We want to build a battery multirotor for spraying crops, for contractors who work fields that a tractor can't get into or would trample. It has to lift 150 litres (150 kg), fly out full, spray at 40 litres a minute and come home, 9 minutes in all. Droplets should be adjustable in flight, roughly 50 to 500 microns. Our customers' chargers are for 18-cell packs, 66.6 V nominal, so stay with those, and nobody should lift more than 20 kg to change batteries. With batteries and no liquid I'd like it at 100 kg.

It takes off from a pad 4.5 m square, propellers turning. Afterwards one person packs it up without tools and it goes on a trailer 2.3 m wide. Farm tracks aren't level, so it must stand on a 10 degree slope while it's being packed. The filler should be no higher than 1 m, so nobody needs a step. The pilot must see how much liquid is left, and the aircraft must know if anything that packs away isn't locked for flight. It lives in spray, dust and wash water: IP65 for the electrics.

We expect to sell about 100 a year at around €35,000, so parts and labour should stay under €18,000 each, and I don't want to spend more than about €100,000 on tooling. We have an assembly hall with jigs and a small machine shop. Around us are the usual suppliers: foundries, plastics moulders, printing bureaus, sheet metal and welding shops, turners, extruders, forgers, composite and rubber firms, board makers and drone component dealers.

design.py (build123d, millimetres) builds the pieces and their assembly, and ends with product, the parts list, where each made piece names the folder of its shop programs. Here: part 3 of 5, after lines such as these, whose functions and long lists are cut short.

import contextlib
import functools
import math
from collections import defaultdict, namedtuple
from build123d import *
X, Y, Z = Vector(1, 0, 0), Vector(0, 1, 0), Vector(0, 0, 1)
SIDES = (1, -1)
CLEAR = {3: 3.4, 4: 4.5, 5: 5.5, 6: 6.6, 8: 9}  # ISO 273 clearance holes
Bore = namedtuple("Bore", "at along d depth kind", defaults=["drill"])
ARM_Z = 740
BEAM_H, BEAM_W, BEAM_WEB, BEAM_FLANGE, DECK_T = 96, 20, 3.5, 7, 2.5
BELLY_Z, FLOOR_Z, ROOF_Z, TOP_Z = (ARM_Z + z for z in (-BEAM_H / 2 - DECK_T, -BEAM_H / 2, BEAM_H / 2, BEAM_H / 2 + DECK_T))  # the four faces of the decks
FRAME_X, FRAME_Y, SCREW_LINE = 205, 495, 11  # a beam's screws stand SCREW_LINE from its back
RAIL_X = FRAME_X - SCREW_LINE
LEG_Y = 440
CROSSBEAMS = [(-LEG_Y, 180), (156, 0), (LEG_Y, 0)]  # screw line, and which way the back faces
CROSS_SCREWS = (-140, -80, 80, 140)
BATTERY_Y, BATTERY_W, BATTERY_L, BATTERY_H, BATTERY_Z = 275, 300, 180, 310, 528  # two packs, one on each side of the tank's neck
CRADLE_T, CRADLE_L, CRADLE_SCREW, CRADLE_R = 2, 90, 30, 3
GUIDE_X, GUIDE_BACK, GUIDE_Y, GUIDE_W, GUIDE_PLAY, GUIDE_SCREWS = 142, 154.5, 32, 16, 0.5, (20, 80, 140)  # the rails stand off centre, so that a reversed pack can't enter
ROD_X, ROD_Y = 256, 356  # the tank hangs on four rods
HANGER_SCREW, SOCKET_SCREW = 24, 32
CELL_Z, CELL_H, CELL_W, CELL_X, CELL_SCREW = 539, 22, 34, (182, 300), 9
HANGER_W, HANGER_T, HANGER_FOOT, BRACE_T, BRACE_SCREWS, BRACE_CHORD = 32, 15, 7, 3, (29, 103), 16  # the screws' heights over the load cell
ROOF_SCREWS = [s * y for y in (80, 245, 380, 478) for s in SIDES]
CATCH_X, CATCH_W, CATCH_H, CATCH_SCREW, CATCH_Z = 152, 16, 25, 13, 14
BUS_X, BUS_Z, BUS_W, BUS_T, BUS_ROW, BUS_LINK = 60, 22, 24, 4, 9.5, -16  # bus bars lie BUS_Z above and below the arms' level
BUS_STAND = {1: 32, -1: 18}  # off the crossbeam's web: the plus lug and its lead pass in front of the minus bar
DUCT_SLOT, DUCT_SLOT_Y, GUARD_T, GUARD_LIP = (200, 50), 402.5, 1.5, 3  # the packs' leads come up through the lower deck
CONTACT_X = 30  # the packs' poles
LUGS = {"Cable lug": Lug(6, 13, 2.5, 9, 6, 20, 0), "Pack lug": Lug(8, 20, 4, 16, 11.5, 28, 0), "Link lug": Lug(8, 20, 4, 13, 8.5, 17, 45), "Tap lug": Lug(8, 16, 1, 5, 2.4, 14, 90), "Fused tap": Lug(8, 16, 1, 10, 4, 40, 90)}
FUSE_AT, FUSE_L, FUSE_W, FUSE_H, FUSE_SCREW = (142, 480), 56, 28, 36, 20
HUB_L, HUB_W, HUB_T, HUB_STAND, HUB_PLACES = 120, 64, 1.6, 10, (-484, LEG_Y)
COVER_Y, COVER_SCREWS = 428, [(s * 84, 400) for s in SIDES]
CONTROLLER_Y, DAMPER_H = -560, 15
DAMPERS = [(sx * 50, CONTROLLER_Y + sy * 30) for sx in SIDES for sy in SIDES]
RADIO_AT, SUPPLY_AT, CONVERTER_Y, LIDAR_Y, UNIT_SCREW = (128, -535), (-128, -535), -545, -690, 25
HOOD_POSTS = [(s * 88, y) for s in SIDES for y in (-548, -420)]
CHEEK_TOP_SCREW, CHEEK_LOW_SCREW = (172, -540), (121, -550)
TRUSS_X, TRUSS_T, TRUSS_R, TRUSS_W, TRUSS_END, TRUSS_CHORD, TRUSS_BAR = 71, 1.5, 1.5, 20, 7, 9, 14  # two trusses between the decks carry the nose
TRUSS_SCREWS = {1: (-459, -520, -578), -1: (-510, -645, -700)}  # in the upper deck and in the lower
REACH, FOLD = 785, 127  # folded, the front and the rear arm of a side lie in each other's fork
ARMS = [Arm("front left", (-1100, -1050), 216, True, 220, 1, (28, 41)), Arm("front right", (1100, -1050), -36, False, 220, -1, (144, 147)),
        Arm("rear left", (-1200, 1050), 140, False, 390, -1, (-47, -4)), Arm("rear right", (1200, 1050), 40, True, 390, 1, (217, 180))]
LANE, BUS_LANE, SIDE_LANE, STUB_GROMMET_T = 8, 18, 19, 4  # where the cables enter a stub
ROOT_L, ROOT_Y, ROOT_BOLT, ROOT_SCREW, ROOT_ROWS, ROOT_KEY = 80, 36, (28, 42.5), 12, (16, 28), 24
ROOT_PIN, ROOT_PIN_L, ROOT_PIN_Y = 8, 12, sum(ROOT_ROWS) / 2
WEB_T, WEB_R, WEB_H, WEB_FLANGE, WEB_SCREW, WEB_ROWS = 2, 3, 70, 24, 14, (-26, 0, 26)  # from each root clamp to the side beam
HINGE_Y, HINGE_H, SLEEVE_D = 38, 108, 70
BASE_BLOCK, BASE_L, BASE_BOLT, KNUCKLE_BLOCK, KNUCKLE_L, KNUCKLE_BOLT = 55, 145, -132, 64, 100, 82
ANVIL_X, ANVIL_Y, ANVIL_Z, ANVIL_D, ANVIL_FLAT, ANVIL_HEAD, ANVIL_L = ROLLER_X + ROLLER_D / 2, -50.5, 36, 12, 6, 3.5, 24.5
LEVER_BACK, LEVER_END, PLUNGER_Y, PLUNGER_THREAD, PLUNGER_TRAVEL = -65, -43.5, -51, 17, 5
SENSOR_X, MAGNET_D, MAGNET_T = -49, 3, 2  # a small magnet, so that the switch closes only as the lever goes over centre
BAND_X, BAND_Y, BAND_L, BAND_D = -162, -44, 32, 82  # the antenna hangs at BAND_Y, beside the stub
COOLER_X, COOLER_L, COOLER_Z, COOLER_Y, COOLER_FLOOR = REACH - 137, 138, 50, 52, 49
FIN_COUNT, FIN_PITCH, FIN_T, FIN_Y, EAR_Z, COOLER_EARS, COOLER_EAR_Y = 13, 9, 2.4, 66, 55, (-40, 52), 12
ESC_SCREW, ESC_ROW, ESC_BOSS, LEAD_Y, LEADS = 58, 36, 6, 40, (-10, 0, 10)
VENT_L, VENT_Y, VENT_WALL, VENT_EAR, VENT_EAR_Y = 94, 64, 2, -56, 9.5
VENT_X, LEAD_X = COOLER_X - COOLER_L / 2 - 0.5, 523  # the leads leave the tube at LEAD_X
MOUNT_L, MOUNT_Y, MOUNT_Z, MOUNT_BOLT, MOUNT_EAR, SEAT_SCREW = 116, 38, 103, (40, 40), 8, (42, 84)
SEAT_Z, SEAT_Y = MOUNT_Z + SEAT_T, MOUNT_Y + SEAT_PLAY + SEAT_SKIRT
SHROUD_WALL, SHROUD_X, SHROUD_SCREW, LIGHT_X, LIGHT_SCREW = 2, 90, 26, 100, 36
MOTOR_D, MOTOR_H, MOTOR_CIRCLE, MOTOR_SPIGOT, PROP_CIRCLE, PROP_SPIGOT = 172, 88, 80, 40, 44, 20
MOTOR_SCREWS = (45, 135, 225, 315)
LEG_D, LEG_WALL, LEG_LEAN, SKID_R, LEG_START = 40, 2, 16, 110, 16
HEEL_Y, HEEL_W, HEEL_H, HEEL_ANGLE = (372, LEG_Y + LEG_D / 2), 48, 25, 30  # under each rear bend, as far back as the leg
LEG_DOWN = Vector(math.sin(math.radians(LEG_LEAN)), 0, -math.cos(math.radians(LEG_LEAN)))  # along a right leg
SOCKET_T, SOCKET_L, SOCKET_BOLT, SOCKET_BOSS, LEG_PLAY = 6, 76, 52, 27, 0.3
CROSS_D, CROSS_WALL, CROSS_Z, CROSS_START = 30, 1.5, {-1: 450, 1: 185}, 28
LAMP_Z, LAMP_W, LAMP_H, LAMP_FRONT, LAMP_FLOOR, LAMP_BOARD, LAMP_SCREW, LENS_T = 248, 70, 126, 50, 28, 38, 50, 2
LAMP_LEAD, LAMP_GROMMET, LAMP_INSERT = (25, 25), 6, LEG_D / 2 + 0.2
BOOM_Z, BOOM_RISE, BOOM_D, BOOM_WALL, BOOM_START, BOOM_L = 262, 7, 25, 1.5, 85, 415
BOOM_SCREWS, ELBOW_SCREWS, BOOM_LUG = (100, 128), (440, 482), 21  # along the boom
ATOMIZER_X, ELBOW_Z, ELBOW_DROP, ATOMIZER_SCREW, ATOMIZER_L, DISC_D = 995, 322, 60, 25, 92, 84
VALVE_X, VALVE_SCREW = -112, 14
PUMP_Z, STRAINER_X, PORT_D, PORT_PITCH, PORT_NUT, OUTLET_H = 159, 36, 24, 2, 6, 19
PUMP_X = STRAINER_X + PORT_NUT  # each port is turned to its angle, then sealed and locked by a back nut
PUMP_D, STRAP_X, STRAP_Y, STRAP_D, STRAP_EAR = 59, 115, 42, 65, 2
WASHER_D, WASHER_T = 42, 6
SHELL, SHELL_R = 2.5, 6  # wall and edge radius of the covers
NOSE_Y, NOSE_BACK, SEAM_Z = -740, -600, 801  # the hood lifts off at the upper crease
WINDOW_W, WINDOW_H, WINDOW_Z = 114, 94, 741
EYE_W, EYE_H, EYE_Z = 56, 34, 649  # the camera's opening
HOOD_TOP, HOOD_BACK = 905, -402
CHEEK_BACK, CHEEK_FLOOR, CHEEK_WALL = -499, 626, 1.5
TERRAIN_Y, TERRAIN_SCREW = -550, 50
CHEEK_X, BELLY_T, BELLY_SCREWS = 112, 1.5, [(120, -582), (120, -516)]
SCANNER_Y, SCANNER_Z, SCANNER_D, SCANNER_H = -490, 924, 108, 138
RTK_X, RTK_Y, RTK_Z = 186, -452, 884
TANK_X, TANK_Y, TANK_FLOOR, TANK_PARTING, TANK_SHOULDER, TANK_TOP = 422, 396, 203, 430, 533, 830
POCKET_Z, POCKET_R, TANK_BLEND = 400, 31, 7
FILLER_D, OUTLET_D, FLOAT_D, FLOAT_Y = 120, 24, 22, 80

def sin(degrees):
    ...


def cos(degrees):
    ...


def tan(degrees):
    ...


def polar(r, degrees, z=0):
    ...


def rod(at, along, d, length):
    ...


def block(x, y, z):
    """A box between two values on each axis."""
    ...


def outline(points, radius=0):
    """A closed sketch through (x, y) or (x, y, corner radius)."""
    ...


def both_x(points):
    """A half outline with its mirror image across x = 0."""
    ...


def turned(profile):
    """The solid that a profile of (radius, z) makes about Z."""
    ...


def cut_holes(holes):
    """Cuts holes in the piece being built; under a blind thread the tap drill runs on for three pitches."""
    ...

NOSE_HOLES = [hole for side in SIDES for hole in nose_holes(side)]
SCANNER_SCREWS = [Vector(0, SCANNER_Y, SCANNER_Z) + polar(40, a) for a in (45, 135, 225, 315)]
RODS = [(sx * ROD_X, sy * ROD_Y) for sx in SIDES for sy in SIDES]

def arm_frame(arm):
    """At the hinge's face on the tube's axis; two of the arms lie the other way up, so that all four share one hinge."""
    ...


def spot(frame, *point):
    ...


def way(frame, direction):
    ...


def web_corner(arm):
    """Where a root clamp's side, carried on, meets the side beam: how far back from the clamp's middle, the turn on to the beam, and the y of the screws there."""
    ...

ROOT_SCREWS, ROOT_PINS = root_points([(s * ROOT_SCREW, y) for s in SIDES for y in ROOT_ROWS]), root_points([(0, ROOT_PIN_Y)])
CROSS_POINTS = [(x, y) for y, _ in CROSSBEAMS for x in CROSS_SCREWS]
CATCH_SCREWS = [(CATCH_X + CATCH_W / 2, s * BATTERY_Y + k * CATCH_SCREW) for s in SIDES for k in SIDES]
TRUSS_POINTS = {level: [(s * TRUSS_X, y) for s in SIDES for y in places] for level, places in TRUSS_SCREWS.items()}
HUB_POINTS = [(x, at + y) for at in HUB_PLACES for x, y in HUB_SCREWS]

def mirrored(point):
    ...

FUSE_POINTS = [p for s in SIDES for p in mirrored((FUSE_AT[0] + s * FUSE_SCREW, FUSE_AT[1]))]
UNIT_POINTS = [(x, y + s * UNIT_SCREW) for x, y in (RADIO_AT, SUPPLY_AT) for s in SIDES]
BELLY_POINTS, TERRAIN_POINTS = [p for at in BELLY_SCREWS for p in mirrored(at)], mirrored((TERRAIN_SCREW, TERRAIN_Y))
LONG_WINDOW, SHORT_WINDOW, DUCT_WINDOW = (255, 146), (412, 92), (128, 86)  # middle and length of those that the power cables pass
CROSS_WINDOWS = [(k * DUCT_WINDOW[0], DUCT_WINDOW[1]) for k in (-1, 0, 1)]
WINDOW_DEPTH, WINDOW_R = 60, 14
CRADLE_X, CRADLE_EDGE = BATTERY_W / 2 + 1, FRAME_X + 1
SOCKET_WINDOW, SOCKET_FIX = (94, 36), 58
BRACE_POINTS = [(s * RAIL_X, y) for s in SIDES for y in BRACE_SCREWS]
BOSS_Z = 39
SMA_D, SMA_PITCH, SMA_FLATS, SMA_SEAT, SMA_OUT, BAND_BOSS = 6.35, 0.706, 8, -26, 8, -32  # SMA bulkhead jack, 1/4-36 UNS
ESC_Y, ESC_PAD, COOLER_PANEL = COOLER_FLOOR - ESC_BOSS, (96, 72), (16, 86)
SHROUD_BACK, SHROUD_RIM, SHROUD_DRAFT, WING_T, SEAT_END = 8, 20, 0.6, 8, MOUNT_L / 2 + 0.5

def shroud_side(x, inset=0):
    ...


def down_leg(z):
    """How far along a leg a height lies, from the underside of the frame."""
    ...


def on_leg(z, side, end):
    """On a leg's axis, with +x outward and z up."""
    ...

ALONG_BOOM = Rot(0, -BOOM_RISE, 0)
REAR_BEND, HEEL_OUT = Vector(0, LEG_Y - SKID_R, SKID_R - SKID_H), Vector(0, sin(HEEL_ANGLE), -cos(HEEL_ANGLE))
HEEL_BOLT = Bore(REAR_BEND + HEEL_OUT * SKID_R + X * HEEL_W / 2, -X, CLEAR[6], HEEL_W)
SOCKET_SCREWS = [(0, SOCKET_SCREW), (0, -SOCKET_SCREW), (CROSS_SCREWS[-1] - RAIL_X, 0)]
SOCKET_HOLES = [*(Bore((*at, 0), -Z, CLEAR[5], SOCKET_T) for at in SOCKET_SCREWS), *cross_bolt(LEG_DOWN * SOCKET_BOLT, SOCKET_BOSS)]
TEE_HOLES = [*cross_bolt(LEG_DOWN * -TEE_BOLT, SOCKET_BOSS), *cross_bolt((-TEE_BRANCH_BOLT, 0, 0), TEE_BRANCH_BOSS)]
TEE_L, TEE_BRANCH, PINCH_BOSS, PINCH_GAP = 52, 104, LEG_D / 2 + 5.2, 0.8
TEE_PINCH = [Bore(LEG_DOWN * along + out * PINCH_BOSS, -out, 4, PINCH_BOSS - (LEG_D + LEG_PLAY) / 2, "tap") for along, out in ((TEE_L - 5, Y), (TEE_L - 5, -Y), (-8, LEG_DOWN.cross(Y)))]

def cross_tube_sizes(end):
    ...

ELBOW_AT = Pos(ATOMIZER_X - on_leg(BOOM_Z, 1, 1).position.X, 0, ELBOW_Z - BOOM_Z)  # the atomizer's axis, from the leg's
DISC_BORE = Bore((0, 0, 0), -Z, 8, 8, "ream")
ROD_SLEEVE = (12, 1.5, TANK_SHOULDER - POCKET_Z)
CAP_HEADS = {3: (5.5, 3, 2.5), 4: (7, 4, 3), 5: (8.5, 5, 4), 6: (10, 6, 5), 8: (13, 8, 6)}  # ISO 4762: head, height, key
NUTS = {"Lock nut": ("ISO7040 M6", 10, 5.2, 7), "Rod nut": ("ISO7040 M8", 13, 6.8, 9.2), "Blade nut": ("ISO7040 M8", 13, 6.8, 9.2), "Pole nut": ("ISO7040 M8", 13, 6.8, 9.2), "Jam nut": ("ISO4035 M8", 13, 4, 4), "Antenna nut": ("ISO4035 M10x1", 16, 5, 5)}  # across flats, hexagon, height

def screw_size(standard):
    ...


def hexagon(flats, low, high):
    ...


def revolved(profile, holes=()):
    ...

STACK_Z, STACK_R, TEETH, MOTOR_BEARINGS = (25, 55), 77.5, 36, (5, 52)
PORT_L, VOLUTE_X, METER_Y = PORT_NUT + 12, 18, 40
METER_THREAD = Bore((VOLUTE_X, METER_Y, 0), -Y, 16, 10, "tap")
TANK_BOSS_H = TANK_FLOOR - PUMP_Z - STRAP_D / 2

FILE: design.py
def edge_guard(opening, wall):
    """A rubber channel all round an opening in a wall that stands on z = 0."""
    with BuildPart() as guard:
        for z in (-GUARD_T, wall):
            extrude(Pos(0, 0, z) * Face(opening.face().outer_wire().offset_2d(GUARD_LIP)), GUARD_T, Z)
        extrude(opening, wall)
        extrude(Pos(0, 0, -GUARD_T) * Face(opening.face().outer_wire().offset_2d(-GUARD_T)), wall + 2 * GUARD_T, Z, mode=Mode.SUBTRACT)
    return guard.part


def make_deck_guard():
    return edge_guard(SlotOverall(*DUCT_SLOT), DECK_T)


def make_window_guard(window):
    return edge_guard(RectangleRounded(window[1], WINDOW_DEPTH, WINDOW_R), BEAM_WEB)


def make_pump_impeller():
    """With the inner magnet of the coupling, on a ceramic pin."""
    with BuildPart() as impeller:
        add(turned([(0, 20), (23, 20), (23, 23), (13.5, 23), (13.5, 61.8), (3.04, 61.8), (3.04, 21.8), (0, 21.8)]), rotation=(0, 90, 0))
        with BuildSketch(Plane.YZ.offset(20)):
            with PolarLocations(15, 6):
                Rectangle(15, 2, rotation=25)
        extrude(amount=-11)
    return impeller.part


def make_flow_meter():
    with BuildPart() as meter:
        add([rod((0, 0, 0), -Y, METER_THREAD.d, METER_THREAD.depth - 1), block((-17, 17), (0, 46), (-17, 22)), rod((0, 46, 0), Y, 12, 22)])
        cut_holes([Bore((0, -10, 0), Y, 9, 80)])
    return meter.part


STRAINER_TOP, STRAINER_STUD = TANK_FLOOR - OUTLET_H - PORT_NUT - PUMP_Z, PORT_NUT + 15
STRAINER_PORTS = [Bore((s * STRAINER_X, 0, 0), X * -s, PORT_D, PORT_L - PORT_NUT + 2, "tap") for s in SIDES]
PORT_NUT_THREAD = Bore((0, 0, 0), Z, PORT_D, PORT_NUT, "tap")


def make_strainer():
    """About the pumps' axis, with its bowl below; the valve that shuts the inlet when the bowl comes off is inside."""
    top, end = STRAINER_TOP, STRAINER_TOP + STRAINER_STUD
    with BuildPart() as strainer:
        add([turned([(0, -53), (33, -53, 28), (33, -18), (31, -16), (31, top), (PORT_D / 2, top), (PORT_D / 2, end), (0, end)]), rod((-STRAINER_X, 0, 0), X, 36, 2 * STRAINER_X)])
        add([turned([(0, -49), (22, -46, 12), (22, 12), (9, 12), (9, end), (0, end)]), rod((-STRAINER_X, 0, 0), X, 16, 2 * STRAINER_X)], mode=Mode.SUBTRACT)
        cut_holes(STRAINER_PORTS)
    return strainer.part


def make_port_nut():
    with BuildPart() as nut:
        add(hexagon(32, 0, PORT_NUT))
        cut_holes([PORT_NUT_THREAD])
    return nut.part


FEED_END, FEED_BARB = Vector(-66, 0, -57), Vector(-48, 0, -48)


def make_atomizer_motor():
    """It hangs from z = 0; the liquid comes down the slanted pipe, round the motor and on to the disc."""
    foot = Vector(-14, 0, 9 - ATOMIZER_L)
    with BuildPart() as motor:
        add([turned([(0, 16), (15.8, 16), (15.8, 0), (31, 0), (31, -3), (20, -3), (20, -ATOMIZER_L), (0, -ATOMIZER_L)]), rod(foot, FEED_END - foot, 13, (FEED_END - foot).length + 8), rod(FEED_BARB, -Z, 10, 18)])
        add([turned([(0, -20), (15, -20), (15, -60), (4.03, -60), (4.03, -ATOMIZER_L), (0, -ATOMIZER_L)]), rod(foot, FEED_END - foot, 9, (FEED_END - foot).length + 2), rod(FEED_BARB, -Z, 8, 19), rod(foot + Z * 3, -Z, 8.5, 13)], mode=Mode.SUBTRACT)
        cut_holes([Bore((0, s * ATOMIZER_SCREW, 0), -Z, CLEAR[4], 3) for s in SIDES])
    return motor.part


DISC_Z, DISC_HUB, DISC_WASHER = -ATOMIZER_L - 2, 14, (15, 5.3, 1.2)
SPINDLE_THREAD = Bore((0, 0, DISC_Z - DISC_HUB + 0.1), Z, 5, 13, "tap")  # the washer nips the hub, then seats on the shaft


def make_atomizer_rotor():
    end = SPINDLE_THREAD.at[2]
    with BuildPart() as rotor:
        add(turned([(0, -22), (14, -22), (14, -59.8), (4, -59.8), (4, -ATOMIZER_L - 0.2), (6.5, -ATOMIZER_L - 0.2), (6.5, DISC_Z), (4, DISC_Z), (4, end), (0, end)]))
        add(block((3.5, 5), (-5, 5), (end, DISC_Z - DISC_BORE.depth + 1)), mode=Mode.SUBTRACT)
        cut_holes([SPINDLE_THREAD])
    return rotor.part


VALVE_BARREL, VALVE_INLET_Z = Location((0, 0, -20), (0, 18, 0)), 7


def make_spray_valve():
    with BuildPart() as valve:
        add([block((-8, 8), (-8.2, 8.2), (-22, 17)), block((-7, 7), (-19, 19), (-3, 0)), rod((0, 0, VALVE_INLET_Z), -X, 12, 28), block((18, 22), (-4, 4), (-24, -0.5))])
        with Locations(VALVE_BARREL):
            add([rod((-30, 0, 0), X, 15, 52), rod((20, 0, 0), X, 10, 14)])
            add(rod((-3, 0, 0), X, 8, 37), mode=Mode.SUBTRACT)
        cut_holes([*(Bore((0, s * VALVE_SCREW, 0), -Z, CLEAR[4], 3) for s in SIDES), Bore((-28, 0, VALVE_INLET_Z), X, 9, 30), Bore((0, 0, 13), -Z, 10, 35)])
    return valve.part


FILLER_THREAD, FILLER_H = 130, 24


def make_filler_ring():
    return revolved([(56, -3), (FILLER_D / 2 - 0.5, -3), (FILLER_D / 2 - 0.5, 0), (74, 0), (74, 4), (FILLER_THREAD / 2, 4), (FILLER_THREAD / 2, FILLER_H), (56, FILLER_H)])


def make_filler_cap():
    r = FILLER_THREAD / 2
    with BuildPart() as cap:
        add(turned([(0, FILLER_H), (r, FILLER_H), (r, 6), (r + 4, 6), (r + 4, FILLER_H + 3, 2), (14, FILLER_H + 3), (12, FILLER_H + 12, 2), (0, FILLER_H + 12)]))
        with BuildSketch(Plane.XY.offset(6)):
            with PolarLocations(r + 5, 12):
                Rectangle(6, 8)
        extrude(amount=FILLER_H - 6)
    return cap.part


def make_float_switch():
    return revolved([(0, -16), (7, -16), (7, -3), (20, -3), (20, 0), (10.5, 0), (10.5, 5), (4, 5), (4, 14), (10, 14, 3), (10, 36, 3), (4, 36), (4, 52), (0, 52)])


def make_load_cell():
    with BuildPart() as cell:
        add(block(CELL_X, (-CELL_W / 2, CELL_W / 2), (0, CELL_H)))
        cut_holes([Bore((ROD_X, 0, 0), Z, CLEAR[8], CELL_H), *(Bore((x, CELL_W / 2, CELL_H / 2), -Y, 15, CELL_W) for x in (216, 228)),
                   *(Bore((RAIL_X, s * CELL_SCREW, 0), Z, d, depth) for s in SIDES for d, depth in ((CLEAR[6], CELL_H), (11, 7)))])
    return cell.part


# ---------------------------------------------------------------- bought: supply and avionics
def cased(x, y, z, radius, holes=(), extras=()):
    with BuildPart() as case:
        with BuildSketch(Plane.XY.offset(z[0])):
            RectangleRounded(x, y, radius)
        extrude(amount=z[1] - z[0])
        if extras:
            add(list(extras))
        cut_holes(holes)
    return case.part


# The aircraft's contacts lie 10 down in slots 4.6 wide (IP2X), as either socket is live from the other pack. The pack's blades lie 12 up in its pocket, and are dead until it is switched on.
CONTACT_W, CONTACT_TOP, TOWER_TOP, BLADE_TIP, LUG_DROP, SOCKET_W = 26, 34, 44, 12, 14, 52


def socket_plug(grow):
    """One corner is cut off: the key meets the pack 22 before the poles could."""
    x, y = SOCKET_WINDOW[0] / 2 - 1 + grow, SOCKET_WINDOW[1] / 2 - 1 + grow
    plug_ = Solid.extrude(Plane.XY.offset(-CRADLE_T) * outline([(-x, -y), (x, -y), (x, y - 10), (x - 10, y), (-x, y)], 3), Z * (TOWER_TOP + CRADLE_T + grow))
    return plug_.chamfer(2, None, plug_.edges().group_by(Axis.Z)[-1])


def contact_body(x=0):
    return block((x - 3.5, x + 3.5), (-CONTACT_W / 2, CONTACT_W / 2), (-LUG_DROP, CONTACT_TOP))


def contact_blade(x=0, play=0):
    return block((x - 2 - play, x + 2 + play), (-CONTACT_W / 2 + 1 - 2 * play, CONTACT_W / 2 - 1 + 2 * play), (BLADE_TIP, TOWER_TOP + 1))


def make_socket_contact():
    """A fork that grips the pack's blade."""
    with BuildPart() as contact:
        add(contact_body())
        add(block((-2, 2), (-CONTACT_W, CONTACT_W), (BLADE_TIP - 2, CONTACT_TOP)), mode=Mode.SUBTRACT)
    return contact.part


def make_battery():
    side, groove, floor = BATTERY_W / 2, GUIDE_W / 2 + GUIDE_PLAY, GUIDE_X - GUIDE_PLAY
    with BuildPart() as battery:
        add(cased(BATTERY_W, BATTERY_L, (0, BATTERY_H), 8))
        chamfer(battery.edges().group_by(Axis.Z)[-1] + battery.edges().group_by(Axis.Z)[0], 5)
        with BuildSketch(Plane.XZ):  # the handle
            add(outline(both_x([(75, BATTERY_H), (65, BATTERY_H + 34, 8)])))
            add(outline(both_x([(58, BATTERY_H), (53, BATTERY_H + 23, 5)])), mode=Mode.SUBTRACT)
        extrude(amount=12, both=True)
        for s in SIDES:
            with BuildSketch(Plane.YZ.offset(s * floor)):  # a flared groove for each rail
                with Locations((GUIDE_Y, 0)):
                    add(outline(both_x([(groove + 11, 0), (groove, 36), (groove, BATTERY_H)])))
            extrude(amount=s * (side - floor), mode=Mode.SUBTRACT)
        with BuildSketch(Plane.XZ):  # this ramp pushes the catch's pin back
            add(outline([(side - 7, 0), (side, 0), (side, 28)]))
        extrude(amount=7, both=True, mode=Mode.SUBTRACT)
        add([socket_plug(1), *(block((x - 3, x + 3), (s * BATTERY_L / 2, s * (BATTERY_L / 2 - 3)), (30, 140)) for x in range(-120, 121, 30) for s in SIDES)], mode=Mode.SUBTRACT)
        add([contact_blade(s * CONTACT_X) for s in SIDES])
        cut_holes([Bore((side, 0, TOP_Z + CATCH_Z - BATTERY_Z), -X, 7, 8), *(Bore((s * SOCKET_FIX, 0, 0), Z, 14, 7) for s in SIDES)])
    return battery.part


SOCKET_THREADS = [Bore((s * SOCKET_FIX, 0, -CRADLE_T), -Z, 5, 14, "tap") for s in SIDES]
SUPPORT_THREADS = [Bore((0, 0, 0), Z, 6, 11, "tap"), *(Bore((0, pole * BUS_Z + k * BUS_ROW, BUS_STAND[pole]), -Z, 6, 12, "tap") for pole in SIDES for k in SIDES)]
LIDAR_THREADS = [Bore((s * UNIT_SCREW, 0, 0), Z, 4, 9, "tap") for s in SIDES]
CONVERTER_THREADS = [Bore((s * 2 * UNIT_SCREW, 0, 0), Z, 4, 8, "tap") for s in SIDES]
RADIO_THREADS = [Bore((0, s * UNIT_SCREW, 0), Z, 4, 8, "tap") for s in SIDES]
SCANNER_THREADS = [Bore(at - Vector(0, SCANNER_Y, SCANNER_Z), Z, 4, 8, "tap") for at in SCANNER_SCREWS]
POST_L = HOOD_TOP - SHELL - TOP_Z


def end_threads(length, depth):
    return [Bore((0, 0, 0), Z, 4, depth, "tap"), Bore((0, 0, length), -Z, 4, depth, "tap")]


DAMPER_THREADS, POST_THREADS, CONTROLLER_T = end_threads(DAMPER_H, 4), end_threads(POST_L, 8), 2.5


def make_battery_socket():
    """Its leads are potted in."""
    with BuildPart() as socket:
        add(cased(134, SOCKET_W, (-26, -CRADLE_T), 5, SOCKET_THREADS, [socket_plug(0)]))
        add([cut for s in SIDES for cut in (contact_body(s * CONTACT_X), contact_blade(s * CONTACT_X, 0.3))], mode=Mode.SUBTRACT)
    return socket.part


def make_bus_support():
    half = BUS_Z + BUS_ROW + 7
    return cased(20, 2 * half, (0, BUS_STAND[-1]), 4, SUPPORT_THREADS, [block((-8, 8), (3, half - 1), (0, BUS_STAND[1]))])


def lug_barrel(lug):
    """Where the barrel starts and ends; the palm lies on z = 0 round the screw, and the barrel points along +x, tilted up."""
    start = Vector(lug.palm / 2 + 2 + lug.barrel / 2 * sin(lug.tilt), 0, lug.barrel / 2 * cos(lug.tilt))
    return start, start + Vector(cos(lug.tilt), 0, sin(lug.tilt)) * lug.length


def lug_palm(lug, end):
    return [rod((0, 0, 0), Z, lug.palm, lug.thick), block((0, end), (-0.3 * lug.palm, 0.3 * lug.palm), (0, lug.thick))]


def make_lug(name):
    lug = LUGS[name]
    start, end = lug_barrel(lug)
    with BuildPart() as piece:
        add([*lug_palm(lug, start.X + 2 + lug.barrel / 2 * sin(lug.tilt)), rod(start, end - start, lug.barrel, lug.length)])
        cut_holes([Bore((0, 0, 0), Z, lug.screw + 0.4, lug.thick), Bore(end, start - end, lug.bore, 10)])
    return piece.part


def make_terminal_boot(name):
    """It grips the screw's head, and hides it and the lug's palm."""
    lug = LUGS[name]
    head, high, _ = CAP_HEADS[lug.screw]
    with BuildPart() as boot:
        add(rod((0, 0, 0), Z, lug.palm + 3, lug.thick + high + 2))
        add([*lug_palm(lug, lug.palm), rod((0, 0, lug.thick), Z, head - 0.4, high)], mode=Mode.SUBTRACT)
    return boot.part


def make_nut_cap():
    _, flats, _, high = NUTS["Pole nut"]
    with BuildPart() as cap:
        add(rod((0, 0, 0), Z, 18, high + 4))
        add(hexagon(flats - 0.4, 0, high + 2.5), mode=Mode.SUBTRACT)
    return cap.part


FUSE_THREADS = [Bore((s * FUSE_SCREW, 0, 0), Z, 4, 8, "tap") for s in SIDES]


def make_fuse_box():
    return cased(FUSE_L, FUSE_W, (0, FUSE_H - 8), 4, FUSE_THREADS, [block((2 - FUSE_L / 2, FUSE_L / 2 - 2), (2 - FUSE_W / 2, FUSE_W / 2 - 2), (FUSE_H - 8, FUSE_H))])


def make_converter():
    return cased(120, 64, (0, 22), 4, CONVERTER_THREADS, [block((x - 1.5, x + 1.5), (-32, 32), (22, 32)) for x in range(-50, 51, 10)])


def make_radio():
    return cased(40, 64, (0, 22), 4, RADIO_THREADS)


def make_flight_supply():
    return cased(36, 64, (0, 18), 4, RADIO_THREADS)


def make_flight_controller():
    fins = [block((x - 1, x + 1), (-34, 34), (24, 32)) for x in range(-36, 37, 8)]
    return cased(116, 76, (0, CONTROLLER_T), 6, [Bore((x, y - CONTROLLER_Y, 0), Z, CLEAR[4], CONTROLLER_T) for x, y in DAMPERS], [block((-42, 42), (-38, 38), (CONTROLLER_T, 24)), *fins])


def make_damper():
    return revolved([(0, 0), (7.5, 0), (7.5, 2), (6.5, DAMPER_H / 2), (7.5, DAMPER_H - 2), (7.5, DAMPER_H), (0, DAMPER_H)], DAMPER_THREADS)


def make_hood_post():
    with BuildPart() as post:
        add(hexagon(8, 0, POST_L))
        cut_holes(POST_THREADS)
    return post.part


def make_front_lidar():
    front, w = NOSE_Y - LIDAR_Y, WINDOW_W / 2 - 1.5
    with BuildPart() as lidar:
        with BuildSketch(Plane.XY.offset(WINDOW_Z - WINDOW_H / 2 + 1 - FLOOR_Z)):
            with BuildLine():
                ThreePointArc((-w, front + 7), (0, front - 2), (w, front + 7))
                Polyline((w, front + 7), (w, 22), (-w, 22), (-w, front + 7))
            make_face()
        extrude(amount=WINDOW_H - 2)
        add(block((-45, 45), (-25, 22), (0, 4)))
        cut_holes(LIDAR_THREADS)
    return lidar.part

def make_camera():
    """It hangs from z = 0, with a lamp on each side of its lens."""
    z = EYE_Z - BELLY_Z
    with BuildPart() as camera:
        add([block((-32, 32), (-8, 8), (-3, 0)), block((-18, 18), (-8, 30), (z - 10, 0))])
        with BuildSketch(Plane.XZ.offset(7)):
            with Locations((0, z)):
                RectangleRounded(EYE_W - 3, EYE_H - 3, 9)
        extrude(amount=19)
        add([rod((0, -26, z), -Y, 22, 4), *(rod((s * 19, -26, z + 4), -Y, 7, 1.5) for s in SIDES)])
        cut_holes([Bore((s * UNIT_SCREW, 0, 0), -Z, CLEAR[4], 3) for s in SIDES])
    return camera.part


def make_terrain_radar():
    return cased(124, 70, (-32, 0), 8, [Bore((s * TERRAIN_SCREW, 0, z), -Z, d, 32) for s in SIDES for d, z in ((CLEAR[4], 0), (10, -3))], [rod((0, 0, 0), Z, 14, 12)])


def make_scanner():
    return revolved([(0, -14), (8, -14), (8, 0), (SCANNER_D / 2, 0), (SCANNER_D / 2, SCANNER_H, 4), (0, SCANNER_H)], SCANNER_THREADS)


def make_rtk_antenna():
    return revolved([(0, -12), (5, -12), (5, 0), (22, 0), (19.5, 80, 3), (0, 80)])


SMA_THREAD = Bore((0, 0, 0), -Z, SMA_D, SMA_OUT + 0.5, "tap")


def make_rod_antenna():
    return revolved([(0, 0), (7, 0), (7, -30), (8.5, -34), (8.5, -52), (6.5, -58), (5.5, -235, 4), (0, -235)], [SMA_THREAD])


def make_antenna_socket():
    """About its own axis, at the band's heights."""
    with BuildPart() as socket:
        add([hexagon(SMA_FLATS, SMA_SEAT, SMA_SEAT + 3), rod((0, 0, SMA_SEAT), Z, 4, 7.5), rod((0, 0, SMA_SEAT), -Z, SMA_D, SMA_SEAT - BAND_BOSS + SMA_OUT)])
    return socket.part


# ---------------------------------------------------------------- layout, in the order of assembly
SCREWS = {"Deck screw, thread lock": "ISO4762 M5x10", "Frame screw, thread lock": "ISO4762 M5x14", "Socket screw, thread lock": "ISO4762 M5x16", "Housing screw, thread lock": "ISO4762 M5x25",
          "Seat screw, thread lock": "ISO7380 M5x12", "Pole bolt": "ISO4762 M8x20", "Root screw, thread lock": "ISO4762 M6x12", "Motor screw, thread lock": "ISO4762 M6x16",
          "Terminal screw, thread lock": "ISO4762 M6x16", "Cell screw, thread lock": "ISO4762 M6x30", "Hub screw, thread lock": "ISO4762 M6x40", "Cross tube bolt, thread lock": "ISO4762 M6x45",
          "Root bolt, thread lock": "ISO4762 M6x50", "Leg bolt, thread lock": "ISO4762 M6x55", "Through bolt": "ISO4762 M6x65",
          "Tank rod": "ISO4762 M8x180", "Damper screw, thread lock": "ISO7380 M4x6", "Pinch screw, thread lock": "ISO7380 M4x6", "Case screw, thread lock": "ISO7380 M4x8", "Hood screw, nylon patch": "ISO7380 M4x8", "Nose screw, thread lock": "ISO7380 M4x12",
          "Cheek screw, thread lock": "ISO7380 M4x16", "Board screw, thread lock": "ISO7380 M3x6", "Cover screw": "TAPPING 4.2x13", "Clamp screw": "TAPPING 4.2x19", "Lamp screw": "TAPPING 2.9x9.5"}
FRAME_SCREW, SOCKET_SCREW_M5, ROOT_SCREW_M6, SEAT_SCREW_M5 = "Frame screw, thread lock", "Socket screw, thread lock", "Root screw, thread lock", "Seat screw, thread lock"
DECK_SCREW, CASE_SCREW, HERE = "Deck screw, thread lock", "Case screw, thread lock", Location()


class Layout:
    """Gathers each copy's place and body, the joins, the joints, the cables and the steps of assembly."""

    def __init__(self):
        self.places, self.bodies, self.body = defaultdict(list), defaultdict(list, frame=[]), "frame"
        self.order, self.joins, self.joints, self.stops, self.drives, self.cables = [], [], [], [], [], []
        self.steps, self.show = self.order, defaultdict(list)

    def copy(self, piece, place, body=None):
        self.places[piece].append(place)
        self.bodies[body or self.body].append(name := f"{piece}-{len(self.places[piece])}")
        return name

    def step(self, copies, way, travel):
        self.steps.append({"put": copies, **({"from": numbers(way, 5), "travel": travel} if self.steps else {})})
        return copies

    def put(self, piece, place, way=Z, travel=40, body=None):
        return self.step([self.copy(piece, place, body)], way, travel)[0]

    def unit(self, place, way, travel, *parts):
        """The (piece, body) parts of one bought unit."""
        return self.step([self.copy(piece, place * (rest[0] if rest else HERE), body) for piece, body, *rest in parts], way, travel)

    def several(self, piece, frame, points, out, travel):
        """Copies that stand on points of a frame, and come in along their own axis."""
        places = [frame * Plane(Vector(p), z_dir=out).location for p in points]
        return self.step([self.copy(piece, place) for place in places], way(frame, out), travel) if self.steps else [self.put(piece, place) for place in places]

    def screws(self, piece, frame, points, out):
        return self.several(piece, frame, points, out, screw_size(SCREWS[piece])[1] + 2)

    def join(self, how, first, *others):
        self.joins += [[first, other, how] for other in others]

    def joint(self, name, kind, on, at, axis, stops=(), **more):
        self.joints.append({"name": name, "type": kind, "on": on, "moves": name, "at": numbers(at), "axis": numbers(axis, 5), **more})
        self.stops += [{"joint": name, "at": value, "between": list(pair)} for value, *pair in stops]

    @contextlib.contextmanager
    def group(self, name, way, travel):
        """What is put inside is built on the bench, then fitted as one."""
        outer, self.steps = self.steps, []
        yield
        outer.append({"group": name, "steps": self.steps})
        self.steps = outer
        self.steps.append({"put": ["@" + name], **({"from": numbers(way, 5), "travel": travel} if any("put" in s for s in outer) else {})})

    @contextlib.contextmanager
    def on(self, body):
        outer, self.body = self.body, body
        yield
        self.body = outer

    def cable(self, d, finish, *points):
        """Straight from corner to corner, each rounded to five diameters where there is room; a corner is (body, point), or a bare point of the frame."""
        bodies, at = zip(*((p[0], Vector(p[1])) if isinstance(p, tuple) and len(p) == 2 else ("frame", Vector(p)) for p in points))
        runs = [b - a for a, b in zip(at, at[1:])]
        turns = [0, *(tan(a.get_angle(b) / 2) for a, b in zip(runs, runs[1:])), 0]
        through = [(bodies[0], at[0], runs[0])]
        for k in range(1, len(runs)):
            radius = min(5 * d, *(runs[i].length / max(turns[i] + turns[i + 1], 1e-6) for i in (k - 1, k)))
            for run, sign in ((runs[k - 1], -1), (runs[k], 1)):
                point = at[k] + run.normalized() * sign * radius * turns[k]
                if min((point - through[-1][1]).length, (point - at[-1]).length) > 1.5:
                    through.append((bodies[k], point, run))
        through.append((bodies[-1], at[-1], runs[-1]))
        self.cables.append({"d": d, "finish": finish, "through": [[body, numbers(p, 1), numbers(run.normalized())] for body, p, run in through]})


def numbers(vector, digits=3):
    return [round(v, digits) + 0.0 for v in Vector(vector)]


def at_height(points, z):
    return [(*p, z) for p in points]


def rail_points(places):
    return [(s * RAIL_X, y) for s in SIDES for y in places]


def plunger(lay, name, place, on):
    body, pin = lay.unit(place, way(place, Z), PLUNGER_THREAD + PLUNGER_TRAVEL + 1, ("Plunger body", on), ("Plunger pin", name))
    lay.joint(name, "slide", on, place.position, way(place, Z), range=[0, PLUNGER_TRAVEL], holds_by=[body, pin])
    return pin


BUS_WEB = LEG_Y + SCREW_LINE - BEAM_WEB  # the inner face of the end crossbeams' webs


def terminals(end, pole):
    """The places of a bus bar and its lugs, z out of the face that each lies on: four for the speed controllers, then pack and link, then two taps on the back."""
    inward = Y * -end
    back = Vector(0, end * (BUS_WEB - BUS_STAND[pole]), ARM_Z + pole * BUS_Z)
    face = back + inward * BUS_T
    arms = {(s, k): Plane(face + Vector(s * BUS_X, 0, k * BUS_ROW), X * s, inward).location for s in SIDES for k in SIDES}
    mains = [Plane(face + X * pole * x, along, inward).location for x, along in ((CONTACT_X, -Z), (BUS_LINK, X * pole))]
    taps = [Plane(back + X * pole * x, Z * -pole, -inward).location for x in (CONTACT_X, BUS_LINK)]
    return Plane(back, X * pole, inward).location, arms, mains, taps


TAPS = {1: "Fused tap", -1: "Tap lug"}


def fit_bus_bar(lay, end, pole):
    (bar, arms, mains, taps), inward = terminals(end, pole), Y * -end
    with lay.group(f"bus bar {end}, {pole}", inward, 60):
        lay.put("Bus bar", bar)
        for piece, place, tap in zip(("Pack lug", "Link lug"), mains, taps):
            lay.put(piece, place, inward, 20)
            lay.put(TAPS[pole], tap, -inward, 20)
            bolt, = lay.screws("Pole bolt", place, [(0, 0, LUGS[piece].thick)], Z)
            nut = tap * Pos(0, 0, LUGS[TAPS[pole]].thick)
            lay.join("press", lay.put("Pole nut", nut, -inward, 20), lay.put("Nut cap", nut, -inward, 20))
            lay.join("press", bolt, lay.put("Pole boot", place, inward, 20))
    lay.step([lay.copy("Cable lug", place) for place in arms.values()], inward, 20)
    screws = lay.screws("Terminal screw, thread lock", HERE, [spot(place, 0, 0, LUGS["Cable lug"].thick) for place in arms.values()], inward)
    for screw, place in zip(screws, arms.values()):
        lay.join("press", screw, lay.put("Terminal boot", place, inward, 20))


def fit_crossbeam(lay, y, turn):
    frame = Location((0, y, ARM_Z), (0, 0, turn))
    if abs(y) != LEG_Y:
        return lay.put("Crossbeam", frame, Z, 20)
    web = SCREW_LINE - BEAM_WEB
    with lay.group(f"crossbeam at {y}", Z, 20):
        lay.put("Crossbeam", frame)
        lay.step([lay.copy("Bus support", frame * Location((s * BUS_X, web, 0), (90, 0, 0))) for s in SIDES], way(frame, -Y), 30)
        lay.screws(ROOT_SCREW_M6, frame, [(s * BUS_X, SCREW_LINE, 0) for s in SIDES], Y)
        lay.several("Duct guard", frame * Location((0, SCREW_LINE, 0), (90, 0, 0)), [(x, 0, 0) for x, _ in CROSS_WINDOWS if y < 0 or not x], Z, 7)
        for pole in (-1, 1):
            fit_bus_bar(lay, y // LEG_Y, pole)


def fit_stub(lay, arm):
    frame, front = arm_frame(arm), arm.motor[1] < 0
    with lay.group(f"{arm.name} stub", Z, 20):
        stub = lay.put("Front stub tube" if front else "Rear stub tube", frame * Pos(-arm.root - ROOT_L / 2, 0, 0))
        up = -1 if arm.flipped else 1
        mouth = Plane(spot(frame, STUB_GROMMET_T * arm.flipped - arm.root - ROOT_L / 2, 0, 0), way(frame, Y), way(frame, X * up))
        lay.join("glue", stub, lay.put("Stub grommet", mouth.location, way(frame, -X), 10))
        base = lay.put("Hinge base", frame, way(frame, X), BASE_L)
        lay.join("glue", base, stub, lay.put("Lock sensor", frame * Location((SENSOR_X, 0.2 - HINGE_Y, 0), (-90, 0, 0)), way(frame, -Y), 30))
        for s in SIDES:  # these pin the bonded tube, and end short of its bore
            lay.screws(ROOT_SCREW_M6, frame, [(BASE_BOLT, 0, s * BOSS_Z)], Z * s)
        lay.several("Lock anvil", frame, [(ANVIL_X, ANVIL_Y, s * ANVIL_Z) for s in SIDES], -X, ANVIL_L)
        lay.several("Jam nut", frame, [(-1, ANVIL_Y, s * ANVIL_Z) for s in SIDES], X, 10)
        if front:
            band = frame * Location((BAND_X, 0, 0), (0, 180 * arm.flipped, 0))
            with lay.group(f"{arm.name} antenna band", way(frame, -X), arm.root):
                ring_ = lay.put("Antenna band", band)
                lay.join("glue", ring_, lay.put("Antenna socket", band * Pos(0, BAND_Y, 0), Z, 50))  # in silicone, which fills the pocket
            lay.join("clamp", ring_, stub)
            lay.screws("Clamp screw", band, [(0, 36, 8)], Z)
        halves = [frame * Location((-arm.root, 0, 0), (0, 0, turn)) for turn in (0, 180)]
        clamps = [lay.put("Root clamp", half, way(half, Y), 40) for half in halves]
        lay.join("clamp", stub, *clamps)
        for half in halves:
            lay.screws("Root bolt, thread lock", half, [(ROOT_BOLT[0], ROOT_Y, s * ROOT_BOLT[1]) for s in SIDES], Y)
        lay.screws(DECK_SCREW, halves[1], [(s * ROOT_KEY, ROOT_Y, 0) for s in SIDES], Y)
    side = math.copysign(1, arm.motor[0])
    lay.put("Front root web" if front else "Rear root web", halves[0] * Pos(0, ROOT_Y, 0), X * side, 20)
    lay.screws(SEAT_SCREW_M5, halves[0], [(s * ROOT_KEY, ROOT_Y + WEB_T, 0) for s in SIDES], Y)
    lay.screws(DECK_SCREW, HERE, [(side * (FRAME_X + WEB_T), web_corner(arm)[2], ARM_Z + z) for z in WEB_ROWS], X * side)
    return base, clamps


def fit_truss(lay, side):
    frame = Pos(side * TRUSS_X, 0, ARM_Z)
    with lay.group(f"nose truss {side}", Z, 20):
        truss = lay.put("Nose truss", frame)
        for level, places in TRUSS_SCREWS.items():
            lay.join("press", truss, *lay.several("Clinch nut", frame, [(0, y, level * (BEAM_H / 2 - TRUSS_T)) for y in places], Z * -level, 5))


def pin_roots(lay, deck, clamps, z, out):
    """Spring pins take the shear that the screws' grip leaves; their holes are reamed through deck and clamp together, in the jig that sets the arms."""
    for pin, clamp in zip(lay.several("Root pin", HERE, at_height(ROOT_PINS, z), out, ROOT_PIN_L + 2), clamps):
        lay.join("press", pin, deck, clamp)


def fit_frame(lay):
    deck = lay.put("Lower deck", Pos(0, 0, BELLY_Z))
    lay.join("press", deck, *lay.several("Clinch nut", HERE, at_height(mirrored(CHEEK_LOW_SCREW), FLOOR_Z), Z, 5))
    lay.step([lay.copy("Side beam", Location((s * RAIL_X, 0, ARM_Z), (0, 0, -90 * s))) for s in SIDES], Z, 20)
    for y, turn in CROSSBEAMS:
        fit_crossbeam(lay, y, turn)
    lay.several("Deck guard", HERE, [(0, s * DUCT_SLOT_Y, FLOOR_Z) for s in SIDES], -Z, 6)
    lay.several("Duct guard", Location((0, CROSSBEAMS[1][0] + SCREW_LINE, ARM_Z), (90, 0, 0)), at_height(mirrored((DUCT_WINDOW[0], 0)), 0), Z, 7)
    for piece, y in (("Front window guard", -SHORT_WINDOW[0]), ("Rear window guard", LONG_WINDOW[0])):
        for side in SIDES:
            lay.put(piece, Plane((side * (FRAME_X - BEAM_WEB), y, ARM_Z), Y, X * side).location, X * side, 7)
    bases, pairs = zip(*(fit_stub(lay, arm) for arm in ARMS))
    clamps = [clamp for pair in pairs for clamp in pair]
    for side in SIDES:
        fit_truss(lay, side)
    lay.screws(CASE_SCREW, HERE, at_height(TRUSS_POINTS[-1], BELLY_Z), -Z)
    lay.put("Converter", Pos(0, CONVERTER_Y, FLOOR_Z), Z, 20)
    lay.screws(CASE_SCREW, HERE, at_height(mirrored((2 * UNIT_SCREW, CONVERTER_Y)), BELLY_Z), -Z)
    lay.step([lay.copy("Fuse box", Pos(*p, FLOOR_Z)) for p in mirrored(FUSE_AT)], Z, 20)
    lay.screws(CASE_SCREW, HERE, at_height(FUSE_POINTS, BELLY_Z), -Z)
    lay.screws(DECK_SCREW, HERE, at_height([*rail_points((-80, 80)), *(p for p in CROSS_POINTS if abs(p[1]) != LEG_Y or abs(p[0]) != CROSS_SCREWS[-1])], BELLY_Z), -Z)
    lay.screws(ROOT_SCREW_M6, HERE, at_height(ROOT_SCREWS, BELLY_Z), -Z)
    pin_roots(lay, deck, clamps, BELLY_Z, -Z)
    with lay.group("upper deck", Z, 40):
        deck = lay.put("Upper deck", Pos(0, 0, ROOF_Z))
        lay.join("press", deck, *lay.several("Clinch nut", HERE, at_height([*mirrored(CHEEK_TOP_SCREW), *COVER_SCREWS], ROOF_Z), -Z, 5))
        lay.join("press", deck, *lay.step([lay.copy("Board standoff", Pos(*p, ROOF_Z)) for p in HUB_POINTS], -Z, HUB_STAND + 2))
        lay.step([lay.copy("Catch block", Pos(CATCH_X + CATCH_W / 2, s * BATTERY_Y, TOP_Z)) for s in SIDES], Z, 20)
        lay.screws(FRAME_SCREW, HERE, at_height(CATCH_SCREWS, ROOF_Z), -Z)
        lay.several("Damper", HERE, at_height(DAMPERS, TOP_Z), Z, 20)
        lay.several("Hood post", HERE, at_height(HOOD_POSTS, TOP_Z), Z, 20)
        lay.put("Radio", Pos(*RADIO_AT, TOP_Z), Z, 20)
        lay.put("Flight supply", Pos(*SUPPLY_AT, TOP_Z), Z, 20)
        lay.screws("Damper screw, thread lock", HERE, at_height(DAMPERS, ROOF_Z), -Z)
        lay.screws(CASE_SCREW, HERE, at_height([*HOOD_POSTS, *UNIT_POINTS], ROOF_Z), -Z)
    lay.screws(DECK_SCREW, HERE, at_height([*rail_points(ROOF_SCREWS), *CROSS_POINTS], TOP_Z), Z)
    lay.screws(ROOT_SCREW_M6, HERE, at_height(ROOT_SCREWS, TOP_Z), Z)
    lay.screws(CASE_SCREW, HERE, at_height(TRUSS_POINTS[1], TOP_Z), Z)
    pin_roots(lay, deck, clamps, TOP_Z, Z)
    for end in SIDES:
        cradle = Pos(0, end * BATTERY_Y, BATTERY_Z)
        with lay.group(f"cradle {end}", -Z, 140):
            lay.put("Battery cradle", cradle)
            lay.unit(cradle, -Z, 55, ("Battery socket", None), *(("Socket contact", None, Pos(s * CONTACT_X, 0, 0)) for s in SIDES))
            lay.screws(FRAME_SCREW, cradle, [(s * SOCKET_FIX, 0, 0) for s in SIDES], Z)
            for turn in (0, 180):
                guide = cradle * Location((0, GUIDE_Y, 0), (0, 0, turn))
                lay.put("Battery guide", guide, way(guide, -X), 20)
                lay.screws("Lamp screw", guide, [(CRADLE_X + CRADLE_T, 0, z) for z in GUIDE_SCREWS], X)
        lay.screws(FRAME_SCREW, HERE, at_height(rail_points([end * BATTERY_Y + s * CRADLE_SCREW for s in SIDES]), BELLY_Z - CRADLE_T), -Z)
    return bases


def fit_avionics(lay):
    lay.put("Flight controller", Pos(0, CONTROLLER_Y, TOP_Z + DAMPER_H), Z, 20)
    lay.screws("Damper screw, thread lock", HERE, at_height(DAMPERS, TOP_Z + DAMPER_H + CONTROLLER_T), Z)
    for piece, z in (("Hub tray", TOP_Z), ("Hub board", ROOF_Z + HUB_STAND)):
        lay.step([lay.copy(piece, Pos(0, y, z)) for y in HUB_PLACES], Z, 20)
    lay.screws("Board screw, thread lock", HERE, at_height(HUB_POINTS, ROOF_Z + HUB_STAND + HUB_T), Z)
    lay.put("Hub cover", Pos(0, COVER_Y, TOP_Z), Z, 60)
    lay.screws(CASE_SCREW, HERE, at_height(COVER_SCREWS, TOP_Z + 3), Z)
    for piece in ("Right cheek", "Left cheek"):
        lay.put(piece, HERE, -Y, 260)
    lay.screws("Cheek screw, thread lock", HERE, at_height(mirrored(CHEEK_TOP_SCREW), SEAM_Z - 0.5), Z)
    lay.screws("Cheek screw, thread lock", HERE, at_height(mirrored(CHEEK_LOW_SCREW), BELLY_Z - 10), -Z)
    belly = CHEEK_FLOOR - BELLY_T
    with lay.group("belly", -Z, 25):
        plate = lay.put("Belly plate", Pos(0, 0, belly))
        lay.join("press", plate, *lay.several("Clinch nut", HERE, at_height(TERRAIN_POINTS, CHEEK_FLOOR), Z, 5))
        lay.put("Terrain radar", Pos(0, TERRAIN_Y, belly), -Z, 20)
        lay.screws(CASE_SCREW, HERE, at_height(TERRAIN_POINTS, belly - 3), -Z)
    lay.screws("Cover screw", HERE, at_height(BELLY_POINTS, belly), -Z)
    lay.put("Front lidar", Pos(0, LIDAR_Y, FLOOR_Z), -Y, 80)
    lay.put("Camera", Pos(0, LIDAR_Y, BELLY_Z), -Z, 20)
    lay.screws("Nose screw, thread lock", HERE, at_height(mirrored((UNIT_SCREW, LIDAR_Y)), BELLY_Z - 3), -Z)
    lay.put("Nose", HERE, -Y, 160)
    for hole in NOSE_HOLES:
        lay.screws("Cover screw", HERE, [hole.at], -hole.along)
    with lay.group("hood", Z, 120):
        lay.put("Hood", HERE)
        lay.put("Scanner", Pos(0, SCANNER_Y, SCANNER_Z), Z, 20)
        lay.screws("Hood screw, nylon patch", HERE, [at - Z * SHELL for at in SCANNER_SCREWS], -Z)
        lay.several("RTK antenna", HERE, at_height(mirrored((RTK_X, RTK_Y)), RTK_Z), Z, 15)
        lay.several("Antenna nut", HERE, at_height(mirrored((RTK_X, RTK_Y)), RTK_Z - SHELL), -Z, 12)
    lay.screws("Hood screw, nylon patch", HERE, at_height(HOOD_POSTS, HOOD_TOP), Z)
    for arm in ARMS[:2]:
        lay.put("Rod antenna", Pos(spot(arm_frame(arm), BAND_X, BAND_Y, 0) + Z * BAND_BOSS), -Z, 10)


def pump_frame(side):
    return Location((side * PUMP_X, 0, PUMP_Z), (0, 90 - 90 * side, 0))


SIDE_NAMES = {1: "right", -1: "left"}


def fit_tank(lay):
    for x, y in RODS:
        frame, out = Location((0, y, CELL_Z), (0, 0, 0 if x > 0 else 180)), Y * math.copysign(1, y)
        with lay.group(f"hanger at {x}, {y}", -Z, 30):
            lay.put("Tank hanger", Plane(spot(frame, RAIL_X, 0, CELL_H), out, out.cross(Z)).offset(-HANGER_T / 2).location)
            lay.put("Load cell", frame, -Z, 20)
            lay.screws("Cell screw, thread lock", frame, [(RAIL_X, s * CELL_SCREW, 7) for s in SIDES], -Z)
    lay.screws(SOCKET_SCREW_M5, HERE, at_height(rail_points([end * ROD_Y + s * HANGER_SCREW for end in SIDES for s in SIDES]), BELLY_Z - HANGER_FOOT), -Z)
    for end in SIDES:
        brace = Plane((0, end * (ROD_Y + HANGER_W / 2), CELL_Z + CELL_H), X * -end, Y * end).location
        lay.put("Tank brace", brace, Y * end, 20)
        lay.screws(FRAME_SCREW, brace, at_height(BRACE_POINTS, BRACE_T), Z)
    with lay.group("tank", -Z, 400):
        tank = lay.put("Tank", HERE)
        filler = lay.put("Filler ring", Pos(0, 0, TANK_TOP), Z, 10)
        lay.join("weld", tank, filler, lay.put("Tank outlet", Pos(0, 0, TANK_FLOOR), -Z, 10), lay.put("Float switch", Pos(0, FLOAT_Y, TANK_FLOOR), -Z, 60),
                 *lay.step([lay.copy("Tank boss", Pos(*p, TANK_FLOOR)) for p in mirrored((STRAP_X, STRAP_Y))], -Z, 10))  # all spin-welded
        lay.put("Filler cap", Pos(0, 0, TANK_TOP), Z, FILLER_H, "filler cap")
        lay.joint("filler cap", "screw", "frame", (0, 0, TANK_TOP), Z, range=[0, 1440], pitch=5, comes_out=True)
        with lay.group("strainer", -Z, 20):
            lay.put("Strainer", Pos(0, 0, PUMP_Z))
            lay.put("Port nut", Pos(0, 0, PUMP_Z + STRAINER_TOP), Z, STRAINER_STUD + 2)
        for side, word in SIDE_NAMES.items():
            frame, name = pump_frame(side), f"{word} pump"
            with lay.group(name, X * side, PORT_L):
                parts = lay.unit(frame, X * side, PORT_L, ("Pump housing", None), ("Pump impeller", name))
                lay.several("Port nut", frame, [(0, 0, 0)], -X, PORT_L + 2)
            lay.put("Flow meter", Pos(spot(frame, *METER_THREAD.at)), Y, 12)
            lay.join("clamp", parts[0], lay.put("Pump clip", Pos(side * STRAP_X, 0, PUMP_Z), X * side, 70))
            lay.screws(DECK_SCREW, HERE, [(side * STRAP_X, STRAP_Y, TANK_FLOOR - TANK_BOSS_H - STRAP_EAR)], -Z)
            lay.joint(name, "hinge", "frame", spot(frame, 40, 0, 0), X * side)
            lay.drives.append({"joint": name, "by": parts, "rated": 0.3, "peak": 0.5, "speed": 54000})
            lay.show["spray"].append(name)
        lay.step([lay.copy("Rod sleeve", Location((*p, POCKET_Z), (0, -90, 0))) for p in RODS], Z, ROD_SLEEVE[2] + 2)
        lay.several("Rod washer", HERE, at_height(RODS, TANK_SHOULDER), Z, 10)
    lay.several("Rod washer", HERE, at_height(RODS, POCKET_Z), -Z, 90)
    lay.screws("Tank rod", HERE, at_height(RODS, POCKET_Z - WASHER_T), -Z)
    for side in SIDES:
        nuts = [lay.copy("Rod nut", Pos(side * ROD_X, end * ROD_Y, CELL_Z + CELL_H)) for end in SIDES]
        lay.steps.append({"put": nuts, "path": [[0, 0, 25], [side * 250, 0, 0]]})


def fit_skid(lay, side):
    up = Vector(-side * LEG_DOWN.X, 0, -LEG_DOWN.Z)
    skid = Location((side * RAIL_X, 0, BELLY_Z), (0, -side * LEG_LEAN, 0))
    lay.put("Skid", skid)
    lay.put("Skid heel", skid, way(skid, HEEL_OUT), 50)
    lay.screws("Leg bolt, thread lock", skid, [HEEL_BOLT.at], X)
    lay.several("Lock nut", skid, [HEEL_BOLT.at - X * HEEL_W], -X, 12)
    for end in SIDES:
        tee, top = on_leg(CROSS_Z[end], side, end), on_leg(BELLY_Z, side, end)
        lay.put("Leg tee", tee, up, down_leg(CROSS_Z[end]) + TEE_L)
        lay.screws("Leg bolt, thread lock", tee, [TEE_HOLES[0].at], Y)
        for hole in TEE_PINCH:
            lay.screws("Pinch screw, thread lock", tee, [hole.at - hole.along * PINCH_GAP], -hole.along)
        if end > 0:
            boom = on_leg(BOOM_Z, side, end)
            root = lay.put("Boom root", boom, up, down_leg(BOOM_Z) + 30)
            lay.screws("Through bolt", boom, [(0, SOCKET_BOSS, 0)], Y)
            lay.several("Lock nut", boom, [(0, -SOCKET_BOSS, 0)], -Y, 12)
        lay.put("Leg socket", top, up, SOCKET_L)
        lay.screws("Leg bolt, thread lock", top, [SOCKET_HOLES[-2].at], Y)
    return root


def lamp_frame(side):
    return Pos(on_leg(LAMP_Z, side, -1).position) * Rot(0, -side * LEG_LEAN, 0)


def fit_landing_gear(lay):
    with lay.group("landing gear", -Z, 620):
        roots = {1: fit_skid(lay, 1)}
        for end, piece in ((-1, "Front cross tube"), (1, "Rear cross tube")):
            lay.put(piece, Pos(-cross_tube_sizes(end)[0] / 2, end * LEG_Y, CROSS_Z[end]), -X, TEE_BRANCH)
        with lay.group("left skid", -X, TEE_BRANCH):
            roots[-1] = fit_skid(lay, -1)
        for side in SIDES:
            for end in SIDES:
                lay.screws("Cross tube bolt, thread lock", on_leg(CROSS_Z[end], side, end), [TEE_HOLES[2].at], Y)
            frame = lamp_frame(side)
            with lay.group(f"{SIDE_NAMES[side]} lamp", -Y, 30):
                housing = lay.put("Lamp housing", frame)
                lay.join("press", housing, *lay.several("Lamp insert", frame, [(0, -LAMP_INSERT, 0)], Y, 16))  # knurled, and melted in with a hot tip
                lay.several("Lamp grommet", frame, [(LAMP_LEAD[0], 2 - LAMP_FLOOR, LAMP_LEAD[1])], Y, 6)
                lay.put("Lamp board", frame * Location((0, -LAMP_BOARD, 0), (90, 0, 0)), -Y, 20)
                lay.screws("Lamp screw", frame, [(0, -LAMP_BOARD - HUB_T, s * LAMP_SCREW) for s in SIDES], -Y)
                lay.join("glue", housing, lay.put("Lamp lens", frame * Location((0, LENS_T - LAMP_FRONT, 0), (90, 0, 0)), -Y, 10))  # on a bead of silicone
            lay.screws("Root bolt, thread lock", frame, [(0, LEG_D / 2, 0)], Y)
    for end in SIDES:
        screws = [lay.copy(SOCKET_SCREW_M5, on_leg(BELLY_Z, side, end) * Location((*p, -SOCKET_T), (180, 0, 0))) for side in SIDES for p in SOCKET_SCREWS]
        lay.steps.append({"put": screws, "path": [[0, 0, -120], [0, end * 400, 0]]})
    return roots


def fit_boom(lay, side, root):
    leg, name = on_leg(BOOM_Z, side, 1), f"{SIDE_NAMES[side]} atomizer"
    boom, elbow = leg * ALONG_BOOM, leg * ELBOW_AT
    motor = elbow * Pos(0, 0, -ELBOW_DROP)
    pipe = lay.put("Boom tube", boom * Pos(BOOM_START, 0, 0), way(boom, X), 65)
    with lay.group(name, way(boom, X), 80):
        lay.join("clamp", pipe, root, lay.put("Boom elbow", elbow))
        lay.put("Spray valve", elbow * Pos(VALVE_X, 0, 0), -Z, 30)
        parts = lay.unit(motor, -Z, 20, ("Atomizer motor", None), ("Atomizer rotor", name))
        lay.screws("Cover screw", elbow, [p for s in SIDES for p in ((VALVE_X, s * VALVE_SCREW, -3), (0, s * ATOMIZER_SCREW, -ELBOW_DROP - 3))], -Z)
        with lay.on(name):
            lay.put("Atomizer disc", motor * Pos(0, 0, DISC_Z), -Z, 20)
            lay.several("Disc washer", motor, [(0, 0, DISC_Z - DISC_HUB)], -Z, 10)
            lay.screws(SEAT_SCREW_M5, motor, [(0, 0, DISC_Z - DISC_HUB - DISC_WASHER[2])], -Z)
    lay.screws("Clamp screw", boom, [(x, 8, -BOOM_LUG) for x in BOOM_SCREWS + ELBOW_SCREWS], Y)
    lay.joint(name, "hinge", "frame", spot(motor, 0, 0, -70), Z * side)
    lay.drives.append({"joint": name, "by": parts, "rated": 0.45, "peak": 0.7, "speed": 84000})
    lay.show["spray"].append(name)


def rotor_name(arm, up):
    return f"{arm.name} {'upper' if up > 0 else 'lower'} rotor"


def hub_frame(arm, up):
    """On the bell's face, z away from the motor; the parked blades point along y."""
    return Location((*arm.motor, ARM_Z + up * (SEAT_Z + MOTOR_H)), (0, 0, arm.parked[up < 0] - 90)) * Rot(0, 90 - 90 * up, 0)


def fit_motor(lay, arm, seat):
    up = round(way(seat, Z).Z)
    name, motor = rotor_name(arm, up), seat * Pos(0, 0, SEAT_Z)
    with lay.group(name + " motor", Z * up, 40):
        lay.put("Motor seat", seat)
        bell = motor.inverse() * hub_frame(arm, up) * Pos(0, 0, -MOTOR_H)
        parts = lay.unit(motor, Z * up, 10, ("Motor base", None), ("Motor stator", None), ("Motor windings", None), *(("Motor bearing", None, Pos(0, 0, z)) for z in MOTOR_BEARINGS), ("Motor bell", name, bell))
        lay.screws("Motor screw, thread lock", seat, [polar(MOTOR_CIRCLE / 2, a, MOUNT_Z) for a in MOTOR_SCREWS], -Z)
    lay.joint(name, "hinge", lay.body, spot(motor, 0, 0, 35), Z * up * arm.hand)
    lay.drives.append({"joint": name, "by": [parts[1], parts[-1]], "rated": 24.8, "peak": 45, "speed": 14400})
    lay.show["rotors"].append(name)


def fit_arm_end(lay, arm, pipe):
    frame = arm_frame(arm)
    sides = [frame, frame * Rot(180, 0, 0)]
    for k, side in enumerate(sides):
        place = side * Pos(COOLER_X, 0, 0)
        lay.put("Slot guard", side * Pos(LEAD_X, 0, 0), way(side, Y), 10)
        with lay.group(f"{arm.name} controller {k + 1}", way(side, Y), 40):
            housing = lay.put("Controller housing", place)
            lay.join("clamp", pipe, housing)
            lay.join("glue", housing, lay.put("Lead grommet", place * Location((COOLER_L / 2, 0, 0), (0, 180, 0)), way(side, -Y), 55), lay.put("Gap pad", place, way(side, -Y), 55))
            controller = lay.put("Speed controller", place, way(side, -Y), 55)
            lay.screws("Board screw, thread lock", place, [(s * ESC_SCREW, ESC_Y - 2, s * ESC_ROW) for s in SIDES], -Y)
        lay.join("press", controller, lay.put("Controller plug", place, way(side, -X), 16))
        lay.join("clamp", pipe, lay.put("Vent cover", side * Pos(VENT_X, 0, 0), way(side, Y), 40))
    for side in sides:
        lay.screws("Housing screw, thread lock", side, [(COOLER_X + x, COOLER_EAR_Y, EAR_Z) for x in COOLER_EARS], Y)
        lay.screws("Clamp screw", side, [(VENT_X + VENT_EAR, VENT_EAR_Y, EAR_Z + 1)], Y)
    mount = frame * Pos(REACH, 0, 0)
    halves = [mount, mount * Rot(0, 0, 180)]
    lay.join("clamp", pipe, *(lay.put("Mount clamp", half, way(half, Y), 40) for half in halves))
    for half in halves:
        lay.screws(SOCKET_SCREW_M5, half, [(MOUNT_BOLT[0], MOUNT_EAR, s * MOUNT_BOLT[1]) for s in SIDES], Y)
        lay.screws(SEAT_SCREW_M5, half, [(0, MOUNT_Y, 0)], Y)
    for turn in (0, 180):
        fit_motor(lay, arm, mount * Rot(turn, 0, 0))
    shroud = mount * Rot(0 if way(mount, Y).Y < 0 else 180, 0, 0)  # the wing points forward
    with lay.group(f"{arm.name} shroud", way(frame, X), 90):
        lay.join("glue", lay.put("Shroud", shroud), lay.put("Fork liner", shroud * Plane.YZ.offset(SHROUD_BACK + WING_T).location, way(frame, X), 10))
        lay.put("Position light", shroud, way(frame, -X), 95)
        lay.screws("Cover screw", shroud, [(LIGHT_X - 16, 0, s * LIGHT_SCREW) for s in SIDES], -X)
    for k in SIDES:
        lay.screws(SEAT_SCREW_M5, mount, [(j * SEAT_SCREW[0], k * SEAT_Y, s * SEAT_SCREW[1]) for j in SIDES for s in SIDES], Y * k)
        lay.screws("Nose screw, thread lock", mount, [(SHROUD_SCREW, k * shroud_side(SHROUD_SCREW - 3), s * SEAT_SCREW[1]) for s in SIDES], Y * k)
